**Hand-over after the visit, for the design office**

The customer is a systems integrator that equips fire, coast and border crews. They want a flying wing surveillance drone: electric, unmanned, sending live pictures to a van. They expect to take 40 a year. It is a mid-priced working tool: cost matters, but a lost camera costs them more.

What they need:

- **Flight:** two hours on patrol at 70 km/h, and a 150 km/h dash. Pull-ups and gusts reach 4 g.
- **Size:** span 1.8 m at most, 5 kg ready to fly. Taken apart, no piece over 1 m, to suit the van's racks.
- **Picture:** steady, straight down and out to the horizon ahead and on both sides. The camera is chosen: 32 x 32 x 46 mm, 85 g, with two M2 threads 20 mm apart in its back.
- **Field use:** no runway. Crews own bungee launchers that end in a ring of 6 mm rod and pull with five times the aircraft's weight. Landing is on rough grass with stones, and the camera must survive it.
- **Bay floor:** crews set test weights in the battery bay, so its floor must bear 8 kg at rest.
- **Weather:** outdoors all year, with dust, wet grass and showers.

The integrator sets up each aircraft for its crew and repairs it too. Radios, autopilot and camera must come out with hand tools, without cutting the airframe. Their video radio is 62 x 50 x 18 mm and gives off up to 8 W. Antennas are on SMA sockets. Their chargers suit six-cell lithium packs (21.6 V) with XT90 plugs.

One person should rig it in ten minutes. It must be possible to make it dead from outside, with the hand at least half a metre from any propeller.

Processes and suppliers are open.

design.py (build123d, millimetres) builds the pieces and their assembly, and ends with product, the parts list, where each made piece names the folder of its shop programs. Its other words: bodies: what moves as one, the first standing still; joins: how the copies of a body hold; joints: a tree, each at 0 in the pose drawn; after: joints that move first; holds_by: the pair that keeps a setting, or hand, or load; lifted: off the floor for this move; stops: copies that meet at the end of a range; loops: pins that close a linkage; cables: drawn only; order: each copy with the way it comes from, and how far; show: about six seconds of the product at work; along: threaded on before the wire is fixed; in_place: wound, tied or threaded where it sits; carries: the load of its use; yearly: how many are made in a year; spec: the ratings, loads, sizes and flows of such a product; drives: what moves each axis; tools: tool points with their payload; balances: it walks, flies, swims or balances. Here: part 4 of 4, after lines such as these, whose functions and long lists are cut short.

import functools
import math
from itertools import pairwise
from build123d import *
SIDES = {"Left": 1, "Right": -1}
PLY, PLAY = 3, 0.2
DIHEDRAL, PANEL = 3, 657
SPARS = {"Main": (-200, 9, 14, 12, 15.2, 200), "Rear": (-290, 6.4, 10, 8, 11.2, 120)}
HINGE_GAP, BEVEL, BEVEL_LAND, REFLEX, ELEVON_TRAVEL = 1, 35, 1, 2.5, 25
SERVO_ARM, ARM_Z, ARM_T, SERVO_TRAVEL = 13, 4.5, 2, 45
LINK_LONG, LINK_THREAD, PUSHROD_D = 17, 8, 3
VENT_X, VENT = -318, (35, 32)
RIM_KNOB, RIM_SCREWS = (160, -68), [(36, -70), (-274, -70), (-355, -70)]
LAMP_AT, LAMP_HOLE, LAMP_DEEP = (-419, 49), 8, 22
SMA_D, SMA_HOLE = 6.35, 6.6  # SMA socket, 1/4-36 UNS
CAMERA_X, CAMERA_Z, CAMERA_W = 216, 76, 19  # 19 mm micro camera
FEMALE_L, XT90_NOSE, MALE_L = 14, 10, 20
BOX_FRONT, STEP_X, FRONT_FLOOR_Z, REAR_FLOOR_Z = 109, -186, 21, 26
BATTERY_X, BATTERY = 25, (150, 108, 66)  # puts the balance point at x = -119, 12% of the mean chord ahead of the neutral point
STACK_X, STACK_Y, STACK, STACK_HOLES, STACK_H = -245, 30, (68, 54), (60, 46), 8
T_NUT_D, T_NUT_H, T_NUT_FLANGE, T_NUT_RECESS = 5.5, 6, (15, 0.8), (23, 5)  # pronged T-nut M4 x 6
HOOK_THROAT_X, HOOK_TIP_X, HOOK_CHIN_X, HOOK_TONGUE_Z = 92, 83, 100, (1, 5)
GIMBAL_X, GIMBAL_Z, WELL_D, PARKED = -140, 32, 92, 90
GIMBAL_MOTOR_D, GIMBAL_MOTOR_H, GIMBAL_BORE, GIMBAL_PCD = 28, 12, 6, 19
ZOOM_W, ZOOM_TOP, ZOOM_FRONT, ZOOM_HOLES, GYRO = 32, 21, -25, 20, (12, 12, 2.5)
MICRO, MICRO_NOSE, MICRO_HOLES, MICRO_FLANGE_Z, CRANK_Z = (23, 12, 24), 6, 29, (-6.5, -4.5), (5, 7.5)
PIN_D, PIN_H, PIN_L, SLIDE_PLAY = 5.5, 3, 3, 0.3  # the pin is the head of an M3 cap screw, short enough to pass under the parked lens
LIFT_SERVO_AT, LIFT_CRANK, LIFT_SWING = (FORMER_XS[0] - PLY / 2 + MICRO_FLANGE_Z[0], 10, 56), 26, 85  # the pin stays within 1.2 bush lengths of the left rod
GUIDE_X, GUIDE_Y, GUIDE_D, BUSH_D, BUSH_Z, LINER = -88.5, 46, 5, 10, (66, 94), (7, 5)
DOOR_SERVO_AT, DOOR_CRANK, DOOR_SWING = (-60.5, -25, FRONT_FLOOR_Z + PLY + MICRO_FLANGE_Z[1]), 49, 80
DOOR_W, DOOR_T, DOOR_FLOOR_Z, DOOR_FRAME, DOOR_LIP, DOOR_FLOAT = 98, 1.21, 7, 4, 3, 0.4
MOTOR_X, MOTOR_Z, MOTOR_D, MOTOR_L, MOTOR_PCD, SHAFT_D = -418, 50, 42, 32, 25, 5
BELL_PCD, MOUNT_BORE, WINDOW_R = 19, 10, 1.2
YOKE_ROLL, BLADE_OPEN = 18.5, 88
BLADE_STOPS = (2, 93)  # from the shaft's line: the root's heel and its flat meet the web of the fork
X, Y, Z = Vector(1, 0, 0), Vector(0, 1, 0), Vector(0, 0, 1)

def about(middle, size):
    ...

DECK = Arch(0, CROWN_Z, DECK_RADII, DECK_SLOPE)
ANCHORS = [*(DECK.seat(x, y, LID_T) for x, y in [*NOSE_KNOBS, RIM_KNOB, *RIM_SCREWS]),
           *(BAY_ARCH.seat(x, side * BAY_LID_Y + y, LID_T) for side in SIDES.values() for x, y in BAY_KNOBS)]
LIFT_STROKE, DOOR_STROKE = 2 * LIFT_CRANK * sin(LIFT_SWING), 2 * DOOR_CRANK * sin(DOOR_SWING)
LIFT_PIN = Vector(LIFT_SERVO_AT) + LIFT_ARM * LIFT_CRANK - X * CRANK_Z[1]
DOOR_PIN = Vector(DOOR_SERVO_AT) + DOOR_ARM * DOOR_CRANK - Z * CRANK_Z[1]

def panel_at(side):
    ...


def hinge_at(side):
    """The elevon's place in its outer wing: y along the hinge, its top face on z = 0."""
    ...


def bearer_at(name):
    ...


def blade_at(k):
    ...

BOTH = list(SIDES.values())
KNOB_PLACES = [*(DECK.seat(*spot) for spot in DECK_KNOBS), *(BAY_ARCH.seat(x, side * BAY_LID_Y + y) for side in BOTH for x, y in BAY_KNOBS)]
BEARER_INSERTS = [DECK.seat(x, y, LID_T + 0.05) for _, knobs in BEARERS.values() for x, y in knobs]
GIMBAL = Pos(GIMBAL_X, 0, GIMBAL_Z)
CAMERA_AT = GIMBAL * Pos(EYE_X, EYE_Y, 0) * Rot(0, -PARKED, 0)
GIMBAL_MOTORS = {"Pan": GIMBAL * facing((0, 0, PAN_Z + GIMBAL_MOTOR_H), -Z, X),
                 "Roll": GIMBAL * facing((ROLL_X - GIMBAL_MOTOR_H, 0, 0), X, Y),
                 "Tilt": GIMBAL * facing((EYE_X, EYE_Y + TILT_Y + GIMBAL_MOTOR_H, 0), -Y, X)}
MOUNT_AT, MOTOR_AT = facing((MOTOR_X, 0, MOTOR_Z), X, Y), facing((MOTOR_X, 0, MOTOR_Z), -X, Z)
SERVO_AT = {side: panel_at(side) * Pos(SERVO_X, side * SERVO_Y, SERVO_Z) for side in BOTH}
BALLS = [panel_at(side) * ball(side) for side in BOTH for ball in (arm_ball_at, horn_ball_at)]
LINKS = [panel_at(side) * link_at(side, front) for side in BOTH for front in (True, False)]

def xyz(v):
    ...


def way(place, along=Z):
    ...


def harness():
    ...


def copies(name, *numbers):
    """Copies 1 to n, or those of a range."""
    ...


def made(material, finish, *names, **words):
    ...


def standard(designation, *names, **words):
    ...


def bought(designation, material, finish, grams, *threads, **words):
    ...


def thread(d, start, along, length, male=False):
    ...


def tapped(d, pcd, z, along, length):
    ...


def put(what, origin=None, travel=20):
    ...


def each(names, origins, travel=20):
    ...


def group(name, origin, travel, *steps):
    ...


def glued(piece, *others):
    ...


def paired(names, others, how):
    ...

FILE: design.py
def wing(name):
    """The bodies, joins, joints and steps of one outer wing."""
    side, k = SIDES[name], 1 + (name == "Right")
    front, rear, low = 2 * k - 1, 2 * k, name.lower()
    top, bottom, flap, tape, rib = f"{name} wing top-1", f"{name} wing bottom-1", f"{name} elevon-1", f"{name} hinge tape-1", f"Joint rib-{k + 2}"
    up, out, hinge = Vector(way(panel_at(side))), Vector(way(panel_at(side), side * Y)), panel_at(side) * hinge_at(side)
    ball, sleeves = lambda n: [f"Link ball-{n}", f"Link screw-{n}", f"Link nut-{n}"], [f"Main wing sleeve-{k}", f"Rear wing sleeve-{k}"]
    upper, lower = ([f"{face} {line} rod-{k}" for line in ("front", "rear")] for face in ("Upper", "Lower"))
    films = [f"{name} {face} film-1" for face in ("upper", "lower")]
    return {
        "bodies": {f"{low} servo arm": [f"Servo arm-{k}", *ball(front)],
                   f"{low} pushrod": [f"Pushrod-{k}", *[f"{part}-{n}" for part in ("Link socket", "Jam nut") for n in (front, rear)]],
                   f"{low} elevon": [flap, f"Elevon horn-{k}", *ball(rear)]},
        "joins": [*glued(top, bottom, rib, *sleeves, *upper, f"Servo case-{k}", f"Tip plate-{k}", films[0]), *glued(bottom, rib, *sleeves, *lower, f"Tip plate-{k}", films[1]),
                  *glued(rib, f"Wing lock-{k}", *sleeves), *glued(films[0], tape), *glued(flap, f"Elevon horn-{k}", tape)],
        "joints": [{"name": f"{low} servo", "type": "hinge", "on": "airframe", "moves": f"{low} servo arm", "at": xyz(SERVO_AT[side].position),
                    "axis": xyz(-side * out), "range": [-SERVO_TRAVEL, SERVO_TRAVEL]},
                   {"name": f"{low} link", "type": "ball", "on": f"{low} servo arm", "moves": f"{low} pushrod", "at": xyz(BALLS[front - 1].position),
                    "axis": way(LINKS[front - 1], X)},
                   {"name": f"{low} elevon", "type": "hinge", "on": "airframe", "moves": f"{low} elevon", "at": xyz((hinge * Pos(0, side * PANEL / 2, 0)).position),
                    "axis": way(hinge, Y), "range": [-ELEVON_TRAVEL, ELEVON_TRAVEL], "flexes": tape}],  # the servo uses 25 degrees one way and 21 the other
        "loops": [{"between": [f"{low} pushrod", f"{low} elevon"], "type": "ball", "at": xyz(BALLS[rear - 1].position), "axis": way(BALLS[rear - 1])}],
        "drives": [{"joint": f"{low} servo", "by": [f"Servo case-{k}", f"Servo arm-{k}"], "rated": 0.4, "peak": 1.0, "speed": 500}],
        "steps": group(f"{low} wing", side * Y, SPARS["Main"][5] + 10,
                       put(bottom), put(sleeves, up), put(top, up, 40),
                       *group(f"{low} root rib", -side * Y, 20, put(rib), put(f"Wing lock-{k}", side * Y, 90)),
                       put(films[0], up, 40), put(films[1], -up, 25), put(upper, up), put(lower, -up), put(f"Tip plate-{k}", out),
                       *group(f"{low} flap", up, 20, put(flap), put(f"Elevon horn-{k}", -Vector(way(hinge)), 35)), put(tape, up, 30),
                       put([f"Servo case-{k}", f"Servo arm-{k}"], up),
                       *group(f"{low} rod", up, 20, put(f"Pushrod-{k}"), *[put(f"Jam nut-{n}", way(LINKS[n - 1], -X), 12) for n in (front, rear)],
                              *[put([f"Link socket-{n}", f"Link ball-{n}"], way(LINKS[n - 1], -X), 12) for n in (front, rear)]),
                       *[put(f"Link {part}-{n}", way(BALLS[n - 1], along), far) for n in (front, rear) for part, along, far in (("screw", Z, 15), ("nut", -Z, 5))])}


def gimbal_steps():
    def on_rotor(k, arm):
        along = Vector(way(list(GIMBAL_MOTORS.values())[k - 1]))
        return [put(arm), put([f"Gimbal stator-{k}", f"Gimbal rotor-{k}"], -along), put(copies("Rotor screw", 4 * k - 3, 4 * k), along, 8)]

    camera = group("camera", -Y, 60, *on_rotor(3, "Camera cradle-1"), put("Zoom camera-1", X, 50), put([*copies("Zoom camera screw", 2), "Camera gyro-1"], -X))
    roll = group("roll", X, 60, *on_rotor(2, "Roll arm-1"), *camera, put(copies("Stator screw", 9, 12), Y))
    pan = group("pan", -Z, 20, *on_rotor(1, "Pan arm-1"), *roll, put(copies("Stator screw", 5, 8), -X))
    return group("gimbal", Z, 110, put("Gimbal plate-1"), *pan, put(copies("Stator screw", 4), Z))


def floor_steps():
    hook = group("hook", -Z, 20, put("Launch hook-1"), put(copies("Hook insert", 2), Z))
    return group("battery floor", -Y, 20, put("Battery floor-1"), *hook, put(copies("Hook screw", 2), Z))


def module_steps():
    """The gimbal module is built and tried on the bench, and comes out again for service once both lids are off."""
    shelf = group("shelf", -Z, 30, put("Servo shelf-1"), put(["Door servo case-1", "Door servo arm-1"], X, 70), put(copies("Lug screw", 3, 4), -Z),
                  put(copies("Lug nut", 3, 4), Z), put("Crank pin-2", -Z))
    carriage = group("carriage", -X, 20, put("Lift carriage-1"), *each(copies("Guide liner", 2), (-Z, Z)), put(copies("Gimbal damper", 4), Z))
    bearer = group("seam bearer", Z, 20, put("Seam bearer-1"), *each(copies("Bearer insert", 4), map(way, BEARER_INSERTS)))
    return [*group("module", Z, 100, put("Bay former-1"), put(["Lift servo case-1", "Lift servo arm-1"], -X, 25), put(copies("Lug screw", 2), -X), put(copies("Lug nut", 2), X),
                   put("Crank pin-1", -X), *shelf, put(copies("Guide bracket", 2), -X), *carriage, put(copies("Guide rod", 2), Z, 90), *bearer, *gimbal_steps()),
            put(copies("Module screw", 2), way(bearer_at("Seam")))]


WINGS = [wing(name) for name in SIDES]
OUTWARD = [side * Y for side in BOTH]
FOAM, LID, BLACK = "#47494c plastic", "#535456 plastic", "black plastic"
MOTOR = "brushless outrunner motor 42 x 32, 520 rpm/V, 22 V 55 A 1200 W"
GIMBAL_MOTOR = "brushless gimbal motor 28 x 12, 12 V 4 W, hollow shaft, ball bearings, magnetic encoder, driver on a CAN bus"
SERVO_NAME = "wing servo 30 x 10 x 35, 7.4 V 1.5 A, 1 N m, metal gears 300:1, potentiometer"
LIFT_SERVO, DOOR_SERVO = (f"micro servo 23 x 12 x 27, 7.4 V 0.8 A, 0.36 N m, metal gears, potentiometer, with {reach} mm arm" for reach in (LIFT_CRANK, DOOR_CRANK))
ARMING = "anti-spark arming key XT90 with panel socket, 90 A"
BOX = ["Battery floor-1", "Avionics floor-1", "Front former-1", "Firewall-1"]
POSTS = [f"{name} module post-1" for name in SIDES]
FILM, CONNECTOR = "laminating film 75 um with hot-melt back", "connector XT90, 90 A"
OPENED = {"door servo": 2 * DOOR_SWING}
LOWERED = {**OPENED, "lift servo": 2 * LIFT_SWING}
FOLDED, SPREAD = (stop - BLADE_OPEN for stop in BLADE_STOPS)
BLADE_PIVOTS = [blade_at(k) for k in (0, 1)]

product = {
    "name": "BA180 flying wing surveillance drone",
    "yearly": 40,
    "pieces": {
        # Polypropylene bead foam
        **made("foam", FOAM, "Centre top", "Centre bottom", "Left wing top", "Left wing bottom", "Right wing top", "Right wing bottom"),
        **made("cedar", "#b0b0b0 paint", "Left elevon", "Right elevon"),
        **made("plywood", "plywood", "Bay side", "Battery floor", "Avionics floor", "Bay former", "Front former", "Firewall", "Gimbal plate", "Autopilot tray", "Wing bay floor", "Lock pad", "Servo shelf"),
        **made("plywood", "#2b2c2d paint", "Joint rib"),
        **made("plywood", "black paint", "Fin", "Tip plate"),
        **made("ASA", BLACK, "Belly skid"),
        **made("ASA", "#38393b plastic", "Left deck rail", "Right deck rail"),
        **made("ASA", LID, "Front lid", "Rear lid", "Tail deck", "Wing bay lid"),
        **made("PA12", BLACK, "Nose cap", "Nose former", "Vent grille", "Lid anchor", "Antenna holder", "Seam bearer", "Tail bearer", "Wing lock", "Elevon horn", "Pan arm", "Roll arm", "Camera cradle",
               "Lift carriage", "Guide bracket", "Door yoke", "Door frame", "Well rim", "Left module post", "Right module post", "Launch hook", "Switch panel", "Pitot socket", "Fin shoe"),
        **made("felt", "black felt", "Door wiper"),
        **made("aluminium 7075-T6", "#4a4844 anodised", "Lid knob"),
        **made("stainless steel 304", "blackened steel", "Pushrod"),
        **made("aluminium 5052-H32", "aluminium", "Motor mount"),
        **made("aluminium 7075-T6", "black anodised", "Propeller adapter", "Gimbal door"),
        **made("aluminium 6061-T6", "black anodised", "Propeller yoke"),
        **made("FR4", "green", "Regulator board"),
        # These screws are set with medium thread lock, which their designations don't say
        **standard("ISO7380 M3x6", "Motor screw", "Adapter screw", "Floor screw", "Board screw"),
        **standard(f"ISO4762 M3x{PIN_L}", "Crank pin"), **standard("ISO10642 M3x8", "Hook screw"), **standard("ISO7380 M4x10", "Mount screw"),
        **standard("ISO7045 M2x6", "Stator screw", "Rotor screw", "Zoom camera screw"),
        # These are opened in the field, and stay dry
        **standard("ISO7380 M3x6", "Rim screw", "Nose screw", "Module screw"), **standard("ISO7045 M2x6", "Nose camera screw"), **standard("ISO4026 M3x5", "Pitot screw"),
        **standard("ISO7380 M4x10", "Wing lock screw"), **standard("ISO7089 M4", "Wing lock washer"),
        **standard("INSERT M3x4", "Anchor insert", "Bearer insert", "Nose insert", "Hook insert", "Post insert", "Pitot insert"), **standard("ISO7045 M2x8", "Lug screw"),
        **standard("ISO4762 M2x12", "Link screw"), **standard("ISO10511 M2", "Link nut", "Lug nut"), **standard("ISO10511 M3", "Pivot nut"),  # a pivot nut is run up only until it touches the fork
        **standard("ISO4035 M3", "Jam nut"), **standard("ISO7089 M6", "Propeller washer"), **standard("ISO7040 M6", "Propeller nut"),
        **dict.fromkeys(("Firewall nut", "Wing lock nut"), bought("pronged T-nut M4 x 6", "steel", "zinc steel", 1.6, thread(4, (0, 0, -T_NUT_FLANGE[1]), Z, T_NUT_H))),
        "Tray damper": bought("hollow damper ball 10.6 x 8, silicone 30 Shore A, 0.6 N/mm", "silicone", "black silicone", 0.4),
        "Gimbal damper": bought("hollow damper ball 10.6 x 8, silicone 45 Shore A, 2.6 N/mm", "silicone", "black silicone", 0.5),
        "Guide liner": bought("dry-running polymer sleeve bearing 5 x 7 x 5", "acetal", "yellow plastic", 0.14),
        "Board spacer": bought("aluminium hexagon spacer M3 x 8", "aluminium", "aluminium", 0.4, thread(3, (0, 0, 0), Z, STACK_H)),
        "Pivot bolt": bought("plain-shank bolt M3 x 20, 12.9", "steel", "blackened steel", 1.5, thread(3, (0, 0, -20), Z, 6.5, True)),
        "Main spar": bought("carbon tube 14 x 12 x 869", "carbon fibre", BLACK, 55),
        "Rear spar": bought("carbon tube 10 x 8 x 709", "carbon fibre", BLACK, 31),
        "Main centre sleeve": bought("carbon tube 15.2 x 14.2 x 474", "carbon fibre", BLACK, 17),
        "Rear centre sleeve": bought("carbon tube 11.2 x 10.2 x 474", "carbon fibre", BLACK, 12.4),
        "Main wing sleeve": bought("carbon tube 15.2 x 14.2 x 200, one end plugged", "carbon fibre", BLACK, 7.5),
        "Rear wing sleeve": bought("carbon tube 11.2 x 10.2 x 120, one end plugged", "carbon fibre", BLACK, 3.3),
        **{f"{face} {line} rod": bought("glass fibre rod 2 mm", "glass fibre", "#77787a plastic", 4.4, flexible=True) for face in ("Upper", "Lower") for line in ("front", "rear")},
        **{f"{name} hinge tape": bought("glass fibre hinge tape 25 mm", "PET", "#77787a plastic", 4, flexible=True) for name in SIDES},
        **{f"{name} {face} film": bought(FILM, "PET", FOAM, grams, flexible=True)
           for name in SIDES for face, grams in (("upper", 18.5), ("lower", 18.5), ("upper root", 4.4), ("lower root", 6), ("side", 2))},
        "Belly film": bought(FILM, "PET", FOAM, 6.2, flexible=True),
        "Guide rod": bought("carbon tube 5 x 3 x 85, ground", "carbon fibre", BLACK, 1.7),
        "Lift servo case": bought(LIFT_SERVO, "aluminium", "black paint", 17),
        "Lift servo arm": bought(LIFT_SERVO, "aluminium", "aluminium", 2.5, thread(3, (LIFT_CRANK, 0, CRANK_Z[0]), Z, CRANK_Z[1] - CRANK_Z[0])),
        "Door servo case": bought(DOOR_SERVO, "aluminium", "black paint", 17),
        "Door servo arm": bought(DOOR_SERVO, "aluminium", "aluminium", 3.5, thread(3, (DOOR_CRANK, 0, CRANK_Z[0]), Z, CRANK_Z[1] - CRANK_Z[0])),
        "Lead seal": bought("split cable seal 10 x 7 x 5", "rubber", "black rubber", 0.4),
        "Grip pad": bought("self-adhesive grip pad 30 x 34", "rubber", "#2e2f30 rubber", 1),
        "Servo case": bought(SERVO_NAME, "aluminium", "#b5202e paint", 25),
        "Servo arm": bought(SERVO_NAME, "aluminium", "black paint", 3),
        "Link socket": bought("ball link M3, 4.8 ball", "PA6", BLACK, 0.4, thread(3, (LINK_LONG, 0, 0), -X, LINK_THREAD + 2)),
        "Link ball": bought("ball link M3, 4.8 ball", "stainless steel", "steel", 0.5),
        "Wing socket": bought("wing connector, 3 poles 5 A, keyed and latching", "PA6", BLACK, 1),
        "Wing plug": bought("wing connector, 3 poles 5 A, keyed and latching", "PA6", BLACK, 1),
        "Motor base": bought(MOTOR, "aluminium", "black paint", 26, *tapped(3, MOTOR_PCD, 0, Z, 5.5)),
        "Motor stator": bought(MOTOR, "copper", "copper", 88),
        "Motor bearing": bought(MOTOR, "steel", "steel", 2),
        "Motor rotor": bought(MOTOR, "steel", "black paint", 50),
        "Motor bell": bought(MOTOR, "aluminium", "#8f1a24 paint", 18, *tapped(3, BELL_PCD, MOTOR_L, -Z, 4)),
        "Propeller blade": bought("folding propeller blade 12 x 10, pusher, root with stop heel", "carbon-filled nylon", "#2a2a2b plastic", 8),
        "Gimbal stator": bought(GIMBAL_MOTOR, "aluminium", "black paint", 17, *tapped(2, GIMBAL_PCD, 0, Z, 4)),
        "Gimbal rotor": bought(GIMBAL_MOTOR, "aluminium", "black paint", 13, *tapped(2, GIMBAL_PCD, GIMBAL_MOTOR_H, -Z, 4.1)),
        "Zoom camera": bought("sealed zoom camera 4 MP 10x, IP54, 12 V 3 W", "aluminium", BLACK, 85, *[thread(2, (0, y, ZOOM_TOP), -Z, 4) for y in about(0, ZOOM_HOLES)]),
        "Nose camera": bought("micro video camera 19 mm, 12 V 1 W", "ABS", BLACK, 9, *[thread(2, (0, side * CAMERA_W / 2, 0), -side * Y, 4.5) for side in BOTH]),
        "Pitot probe": bought("pitot-static probe 4 x 100 with a plug-in foot and two barbs", "aluminium", "black paint", 5),
        "Camera gyro": bought("gyroscope and accelerometer unit 12 V 0.2 W on a CAN bus", "PC", BLACK, 1),
        "Radio fan": bought("fan 25 x 25 x 7, 12 V 0.5 W", "PBT", BLACK, 5),
        "Antenna socket": bought("SMA bulkhead socket", "brass", "brass", 4, thread(SMA_D, (0, 0, 8), -Z, 6, True)),
        "Control antenna": bought("whip antenna 868 MHz, SMA", "TPE", BLACK, 4, thread(SMA_D, (0, 0, 0), Z, 7)),
        "Video antenna": bought("dipole antenna 2.4 GHz, SMA", "TPE", BLACK, 12, thread(SMA_D, (0, 0, 0), Z, 7)),
        "Safety switch": bought("safety push switch 3.3 V with lamp", "PC", BLACK, 3),
        "Tail lamp": bought("flashing lamp 5 V 0.3 W, smoked lens", "PC", BLACK, 2),
        "Autopilot": bought("autopilot 5 V 2 W with gyroscopes, accelerometers and barometer", "aluminium", "#c9641c paint", 42),
        "Motor controller": bought("potted brushless motor controller 6S 80 A with 55 A current limit, soft start, brake, supply leads and 3.5 mm bullet sockets", "aluminium", "#2b5ea8 paint", 72),
        "Power module": bought("potted power module 6S 90 A, current sensor with a 70 A motor fuse and a 5 A fuse for its own tap, XT90 in and out", "PA6", BLACK, 32),
        "Satellite receiver": bought("RTK satellite receiver with compass, 5 V 1 W", "PC", BLACK, 42),
        "Control receiver": bought("control receiver 868 MHz, 5 V 0.5 W", "PC", BLACK, 5),
        "Video radio": bought("video and telemetry radio 12 V 8 W", "aluminium", "black paint", 95),
        "Airspeed sensor": bought("airspeed sensor 5 V 0.1 W", "PC", BLACK, 6),
        "Rangefinder": bought("laser rangefinder 5 V 0.6 W", "PC", BLACK, 11),
        "Gimbal controller": bought("three-axis gimbal controller 6S 40 W, with regulators for 12 V 2 A and two 7.4 V 1 A servo outputs", "PC", BLACK, 13),
        "Battery": bought("lithium-ion battery 21.6 V 23 Ah 100 A with protection and thermistor", "PVC", "#27508f plastic", 2200),
        "Battery strap": bought("hook-and-loop strap 20 mm", "webbing", "black fabric", 5, flexible=True),
        "Battery mat": bought("self-adhesive sponge rubber mat 40 x 90 x 1", "rubber", "black rubber", 1),
        "Battery handle": bought("webbing 20 mm", "webbing", "black fabric", 3, flexible=True),
        "Arming socket": bought(ARMING, "PA6", "yellow plastic", 8),
        "Arming key": bought(ARMING, "PA6", "red plastic", 11),
        "Power socket": bought(f"anti-spark {CONNECTOR}", "PA6", "yellow plastic", 8),  # the female half, on the battery's leads
        "Power plug": bought(f"anti-spark {CONNECTOR}", "PA6", "yellow plastic", 7),  # the male half, in the airframe
        "Feed socket": bought(f"female {CONNECTOR}", "PA6", "yellow plastic", 7),
        "Controller plug": bought(f"male {CONNECTOR}", "PA6", "yellow plastic", 7),
    },
    "bodies": {
        "airframe": ["Centre bottom-1"],
        **{name: members for w in WINGS for name, members in w["bodies"].items()},
        "propeller": ["Motor rotor-1", "Motor bell-1", "Propeller adapter-1", *copies("Adapter screw", 4), "Propeller yoke-1", "Propeller washer-1",
                      "Propeller nut-1", *copies("Pivot bolt", 2), *copies("Pivot nut", 2)],
        "blade 1": ["Propeller blade-1"], "blade 2": ["Propeller blade-2"],
        "door crank": ["Door servo arm-1", "Crank pin-2"], "door": ["Gimbal door-1", "Door yoke-1"], "lift crank": ["Lift servo arm-1", "Crank pin-1"],
        "carriage": ["Lift carriage-1", *copies("Guide liner", 2), *copies("Gimbal damper", 4), "Gimbal plate-1", "Gimbal stator-1", *copies("Stator screw", 4)],
        "pan arm": ["Gimbal rotor-1", *copies("Rotor screw", 4), "Pan arm-1", "Gimbal stator-2", *copies("Stator screw", 5, 8)],
        "roll arm": ["Gimbal rotor-2", *copies("Rotor screw", 5, 8), "Roll arm-1", "Gimbal stator-3", *copies("Stator screw", 9, 12)],
        "camera": ["Gimbal rotor-3", *copies("Rotor screw", 9, 12), "Camera cradle-1", "Zoom camera-1", *copies("Zoom camera screw", 2), "Camera gyro-1"],
    },
    "joins": [
        # Contact adhesive on the primed foam, epoxy on wood, carbon and nylon
        *glued("Centre bottom-1", "Centre top-1", "Belly skid-1", "Door frame-1", *copies("Bay side", 2), *BOX[:2], *copies("Wing bay floor", 2),
               *copies("Joint rib", 2), "Nose former-1", "Power plug-1", "Switch panel-1", "Well rim-1", "Belly film-1", *[f"{name} lower root film-1" for name in SIDES]),
        *glued("Centre top-1", *[f"{name} {face} film-1" for name in SIDES for face in ("upper root", "side")]),
        *glued("Well rim-1", "Door wiper-1"), *glued("Gimbal door-1", "Door yoke-1"), *paired(copies("Fin", 2), copies("Fin shoe", 2), "glue"), *paired(copies("Bay side", 2), POSTS, "glue"),
        *glued("Centre top-1", *copies("Bay side", 2), "Main centre sleeve-1", "Rear centre sleeve-1", *copies("Joint rib", 2), "Nose former-1",
               "Tail deck-1", "Left deck rail-1", "Right deck rail-1", "Switch panel-1", "Pitot socket-1", "Lead seal-1", *copies("Lid anchor", len(ANCHORS)), *copies("Antenna holder", 2)),
        *[join for side in copies("Bay side", 2) for join in glued(side, *BOX, "Main centre sleeve-1", "Rear centre sleeve-1", "Tail bearer-1")],
        *paired(copies("Guide rod", 2), copies("Guide bracket", 2), "glue"), *glued("Battery floor-1", "Launch hook-1", *copies("Battery mat", 2)), *glued("Battery-1", "Battery handle-1"),
        *glued("Bay former-1", "Seam bearer-1", "Servo shelf-1", *copies("Guide bracket", 2)), *paired(copies("Lock pad", 2), copies("Wing bay floor", 2), "glue"),

        *paired(copies("Antenna socket", 2), copies("Antenna holder", 2), "glue"),
        *glued("Switch panel-1", "Safety switch-1", "Arming socket-1"), *glued("Tail deck-1", "Tail lamp-1", "Tail bearer-1"),
        *glued("Rear lid-1", "Vent grille-1"), *glued("Front lid-1", "Grip pad-1"),
        *glued("Avionics floor-1", *copies("Floor screw", 4)),  # studs: the spacers screw on and off from above
        *[[ball, plate, "snap"] for name, plates in (("Tray", ("Avionics floor-1", "Autopilot tray-1")), ("Gimbal", ("Lift carriage-1", "Gimbal plate-1")))
          for ball in copies(f"{name} damper", 4) for plate in plates],
        *paired(copies("Guide liner", 2), ["Lift carriage-1"] * 2, "glue"),
        # The T-nuts hold by prongs that aren't drawn
        *paired(copies("Firewall nut", 4), ["Firewall-1"] * 4, "press"), *paired(copies("Wing lock nut", 2), copies("Lock pad", 2), "press"),
        # The inserts are melted in, and their knurls stand 0.3 into the nylon
        *paired(copies("Anchor insert", len(ANCHORS)), copies("Lid anchor", len(ANCHORS)), "press"),
        *paired(copies("Bearer insert", 6), ["Seam bearer-1"] * 4 + ["Tail bearer-1"] * 2, "press"), *paired(copies("Nose insert", 2), ["Nose former-1"] * 2, "press"),
        *paired(copies("Hook insert", 2), ["Launch hook-1"] * 2, "press"), *paired(copies("Post insert", 2), POSTS, "press"), ["Pitot insert-1", "Pitot socket-1", "press"],
        # The contacts' grip, about 30 N
        *paired(("Arming key-1", "Power plug-1", "Feed socket-1", "Controller plug-1"), ("Arming socket-1", "Power socket-1", "Power module-1", "Power module-1"), "press"),
        # The electronics sit on double-sided tape, and come off for a change
        *glued("Avionics floor-1", "Motor controller-1", "Power module-1", "Feed socket-1", "Rangefinder-1"), *glued("Autopilot tray-1", "Autopilot-1"),
        *glued("Wing bay floor-1", "Satellite receiver-1", "Control receiver-1", "Airspeed sensor-1", "Wing socket-1"),
        *glued("Wing bay floor-2", "Video radio-1", "Radio fan-1", "Wing socket-2"), *glued("Bay side-2", "Gimbal controller-1"), *glued("Camera cradle-1", "Camera gyro-1"),
        # The straps close by hook and loop
        *[[strap, held, "tie"] for strap in copies("Battery strap", 2) for held in copies("Bay side", 2)],
        *[["Battery-1", mat, "rests"] for mat in copies("Battery mat", 2)],
        *[join for w in WINGS for join in w["joins"]],
    ],
    "joints": [
        *[joint for w in WINGS for joint in w["joints"]],
        {"name": "propeller", "type": "hinge", "on": "airframe", "moves": "propeller", "at": xyz(MOTOR_AT.position), "axis": way(MOTOR_AT, -Z)},
        *[{"name": f"fold {k + 1}", "type": "hinge", "on": "propeller", "moves": f"blade {k + 1}", "at": xyz(pivot.position), "axis": way(pivot, Y),
           "range": [FOLDED, SPREAD], "holds_by": "load"} for k, pivot in enumerate(BLADE_PIVOTS)],
        {"name": "door servo", "type": "hinge", "on": "airframe", "moves": "door crank", "at": xyz(DOOR_SERVO_AT), "axis": [0, 0, -1], "range": [0, 2 * DOOR_SWING]},
        {"name": "door", "type": "slide", "on": "airframe", "moves": "door", "at": [GIMBAL_X, 0, DOOR_FLOOR_Z], "axis": [1, 0, 0], "range": [0, DOOR_STROKE]},
        # The gimbal comes down in flight, once the door is open, and moves only there
        {"name": "lift servo", "type": "hinge", "on": "airframe", "moves": "lift crank", "at": xyz(LIFT_SERVO_AT), "axis": [-1, 0, 0], "range": [0, 2 * LIFT_SWING],
         "after": OPENED, "lifted": True},
        {"name": "lift", "type": "slide", "on": "airframe", "moves": "carriage", "at": [GUIDE_X, 0, sum(BUSH_Z) / 2], "axis": [0, 0, -1], "range": [0, LIFT_STROKE],
         "after": OPENED, "lifted": True},
        *[{"name": name, "type": "hinge", "on": on, "moves": moves, "at": xyz(at.position), "axis": axis, "range": limits, "after": LOWERED, "lifted": True}
          for name, on, moves, at, axis, limits in (("pan", "carriage", "pan arm", GIMBAL, [0, 0, 1], [-160, 160]),
                                                    ("roll", "pan arm", "roll arm", GIMBAL, [1, 0, 0], [-30, 30]),
                                                    ("tilt", "roll arm", "camera", CAMERA_AT, [0, -1, 0], [-45 - PARKED, 115 - PARKED]))],
    ],
    "stops": [*[{"joint": f"fold {k}", "at": end, "between": [f"Propeller blade-{k}", "Propeller yoke-1"]} for k in (1, 2) for end in (FOLDED, SPREAD)],
              *[{"joint": "door", "at": end, "between": ["Gimbal door-1", "Door frame-1"]} for end in (0, DOOR_STROKE)],
              *[{"joint": "lift", "at": end, "between": ["Lift carriage-1", "Guide bracket-1"]} for end in (0, LIFT_STROKE)]],
    "loops": [*[loop for w in WINGS for loop in w["loops"]],
              {"between": ["door", "door crank"], "type": "slot", "along": [0, 1, 0], "at": xyz(DOOR_PIN - Z * PIN_H / 2), "axis": [0, 0, 1]},
              {"between": ["carriage", "lift crank"], "type": "slot", "along": [0, 1, 0], "at": xyz(LIFT_PIN - X * PIN_H / 2), "axis": [1, 0, 0]}],
    "drives": [
        *[drive for w in WINGS for drive in w["drives"]],
        {"joint": "propeller", "by": ["Motor stator-1", "Motor rotor-1"], "rated": 0.75, "peak": 1.0, "speed": 66000},
        *[{"joint": f"{name.lower()} servo", "by": [f"{name} servo case-1", f"{name} servo arm-1"], "rated": 0.15, "peak": 0.36, "speed": 600} for name in ("Door", "Lift")],
        *[{"joint": name.lower(), "by": [f"Gimbal stator-{k}", f"Gimbal rotor-{k}"], "rated": 0.015, "peak": 0.03, "speed": 120} for k, name in enumerate(GIMBAL_MOTORS, 1)],
    ],
    "tools": [{"on": "Battery floor-1", "at": [BATTERY_X, BATTERY[1] / 2 - 10, FRONT_FLOOR_Z + PLY], "payload_kg": 8}],
    "balances": True,
    # Rails: the battery gives 21.6 V, 100 A at most, through its XT90 socket and the arming key, in 6 mm2. Pulling the key, from outside, cuts every drive.
    #   Motor: behind the power module's shunt and 70 A fuse, with an XT90 on each side of it. The 80 A controller holds it to 55 A (1.0 N m), senses back voltage and brakes the propeller;
    #     three phases of 4 mm2; throttle lead from the autopilot. Full throttle at a standstill takes 51 A at 21.6 V.
    #   Regulator board, tapped ahead of the motor's fuse, so that a motor fault leaves the controls alive; 75 W at most, 4.2 A from an empty pack.
    #   Each of its voltages leaves by a plug of its own kind:
    #     5 V, 1.5 A: autopilot, and through its sockets satellite receiver, control receiver, airspeed sensor, rangefinder, current sensor and tail lamp.
    #     7.4 V, 3 A: both wing servos, each by a three-core lead and a wing connector; their pulses cross the board from the autopilot.
    #     12 V, 2 A: video radio, which feeds its fan and the nose camera; 9.5 W, 0.8 A in all.
    #     Battery volts behind a 2.5 A fuse: gimbal controller, 30 W with all its loads at their peak. Its own 7.4 V feeds the door and lift servos (1.6 A) by a three-core
    #       lead each; its own 12 V (1.3 A) feeds the zoom camera by an eight-strand loom (supply, video, control), and by a four-strand bus (supply, CAN) the three motors,
    #       each with its own driver and encoder, and the gyroscope on the camera's cradle.
    #   The safety switch, beside the key, has a lead to the autopilot, which holds throttle and servos off until it is pressed.
    "cables": harness(),
    "order": [
        put("Centre bottom-1"), put("Belly skid-1", -Z), put("Well rim-1", -Z), put("Door wiper-1", Z, 35),
        *group("door", Z, 35, put("Gimbal door-1"), put("Door yoke-1", Z)), put("Door frame-1", Z, 35),
        *[step for k in (1, 2) for step in group(f"wing bay floor {k}", Z, 20, put(f"Wing bay floor-{k}"), put(f"Lock pad-{k}", -Z), put(f"Wing lock nut-{k}", -Z))],
        *group("box", Z, 40,
               put("Bay side-1"), *floor_steps(),
               *group("avionics floor", -Y, 20, put("Avionics floor-1"), put(copies("Tray damper", 4) + copies("Board spacer", 4), Z),
                      put(copies("Floor screw", 4), -Z), put("Rangefinder-1", -Z)),
               put("Front former-1", -Y),
               *group("firewall", -Y, 20, put("Firewall-1"), put(copies("Firewall nut", 4), X)),
               put("Bay side-2", -Y), put(["Main centre sleeve-1", "Rear centre sleeve-1"], Y, 310),
               put(POSTS, Z, 80), put(copies("Post insert", 2), way(bearer_at("Seam"))), {"put": copies("Battery strap", 2), "in_place": "threaded"}),
        # The feed goes into the open channel, with its three connectors on
        put(["Power plug-1", "Feed socket-1"], Z, 80), *group("switch panel", Z, 40, put("Switch panel-1"), put("Safety switch-1", -Y), put("Arming socket-1", Y, 25)),
        *group("upper half", Z, 80, put("Centre top-1"), put(copies("Antenna holder", 2), -Z, 35), put("Pitot socket-1", -Z), put("Pitot insert-1", Z)),
        put("Belly film-1", -Z, 40), *[put(f"{name} {face} film-1", along, 40) for name, side in SIDES.items() for face, along in (("upper root", Z), ("lower root", -Z), ("side", side * Y))],
        *each(copies("Joint rib", 2), OUTWARD), put("Lead seal-1", Z),
        *[step for k, place in enumerate(ANCHORS, 1) for step in (put(f"Lid anchor-{k}", way(place)), put(f"Anchor insert-{k}", way(place)))],
        put(copies("Antenna socket", 2), Z),
        *group("nose", X, 20, put("Nose former-1"), *each(copies("Nose insert", 2), OUTWARD), put("Nose camera-1", X),
               *each(copies("Nose camera screw", 2), OUTWARD)),
        put("Nose cap-1", X, 40), *each(copies("Nose screw", 2), OUTWARD),
        {"put": ["Power module-1"], "path": [[0, XT90_NOSE + 2, 0], [0, 0, 60]]}, {"put": ["Controller plug-1"], "path": [[0, XT90_NOSE + 2, 0], [0, 0, 60]]},
        put("Pitot probe-1", X, 50), put("Pitot screw-1", Z),
        put(["Motor controller-1", "Airspeed sensor-1", "Satellite receiver-1", "Control receiver-1", "Video radio-1", "Radio fan-1",
             "Gimbal controller-1", *copies("Wing socket", 2)], Z, 80),
        put(["Autopilot tray-1", "Regulator board-1"], Z, 70), put(copies("Board screw", 4), Z), put("Autopilot-1", Z, 60),
        *module_steps(), put("Tail bearer-1", way(bearer_at("Tail"))), *each(copies("Bearer insert", 5, 6), map(way, BEARER_INSERTS[4:])),
        put(["Tail deck-1", "Left deck rail-1", "Right deck rail-1"], Z), put("Tail lamp-1", way(DECK.seat(*LAMP_AT))),
        *group("drive", -X, 60, put("Motor mount-1"),
               put(["Motor base-1", "Motor stator-1", *copies("Motor bearing", 2), "Motor rotor-1", "Motor bell-1"], -X), put(copies("Motor screw", 4), X),
               put("Propeller adapter-1", -X), put(copies("Adapter screw", 4), -X)),
        put(copies("Mount screw", 4), -X),
        put(["Main spar-1", "Rear spar-1"], Y, 680),
        *[step for k, out in enumerate(OUTWARD, 1) for step in group(f"fin {k}", out, 210, put(f"Fin-{k}"), put(f"Fin shoe-{k}", -Z))],
        *[step for w in WINGS for step in w["steps"]],
        put(copies("Wing lock washer", 2), Z), put(copies("Wing lock screw", 2), Z), put(copies("Wing plug", 2), X, 8),
        put(copies("Battery mat", 2), Z, 80), *group("battery", Z, 90, put("Battery-1"), put("Battery handle-1", Z, 60)),  # the straps lie open over the side
        put("Power socket-1", Y, XT90_NOSE + 2),
        *group("front lid", Z, 20, put("Front lid-1"), put("Grip pad-1", Z)),
        *group("rear lid", Z, 20, put("Rear lid-1"), put("Vent grille-1", way(DECK.seat(VENT_X, 0), -Z))),
        put(copies("Wing bay lid", 2), Z),
        *each(copies("Lid knob", len(KNOB_PLACES)), map(way, KNOB_PLACES)), *each(copies("Rim screw", len(RIM_SCREWS)), [way(DECK.seat(*spot)) for spot in RIM_SCREWS]),
        put(["Control antenna-1", "Video antenna-1"], Z),
        *group("propeller", -X, 25, put("Propeller yoke-1"), put(copies("Propeller blade", 2), -X),
               *[put(f"Pivot {part}-{k}", way(pivot, along), 25) for k, pivot in enumerate(BLADE_PIVOTS, 1) for part, along in (("bolt", Y), ("nut", -Y))]),
        put("Propeller washer-1", -X, 12), put("Propeller nut-1", -X, 12), put("Arming key-1", Y, 25),
    ],
    "show": [
        {"move": {"left servo": 40, "right servo": 40, "propeller": 360, **OPENED}, "seconds": 0.7},
        {"move": {"left servo": -40, "right servo": -40, "propeller": 1080, **LOWERED}, "seconds": 0.7, "steady": True},
        {"move": {"left servo": 35, "right servo": -35, "propeller": 2160, "pan": 120, "roll": 20, "tilt": -30}, "seconds": 1.1, "steady": True},
        {"move": {"left servo": -35, "right servo": 35, "propeller": 3960, "pan": -100, "roll": -20, "tilt": -PARKED}, "seconds": 1.9, "steady": True},
        {"move": {"left servo": 0, "right servo": 0, "propeller": 4680, "pan": 0, "roll": 0, "tilt": 0}, "seconds": 1},
        {"move": {"lift servo": 0, "fold 1": FOLDED, "fold 2": FOLDED}, "seconds": 0.6},
        {"move": {"door servo": 0}, "seconds": 0.5},
    ],
    "carries": [{"on": ["Battery floor-1"], "newtons": 80}],  # the 8 kg payload
    "spec": {"size": [None, 1800, None], "grams": 5000,
             "loads": [{"on": "Launch hook-1", "newtons": 280, "way": [1, 0, -0.2], "at": [HOOK_THROAT_X, 0, HOOK_TONGUE_Z[1] + 2]}],  # the bungee, five times the weight
             "volts": 21.6, "watts": 200, "run_hours": 2, "use": "outdoor"},  # the mean draw on patrol; the climb takes 1200 W for a minute
}
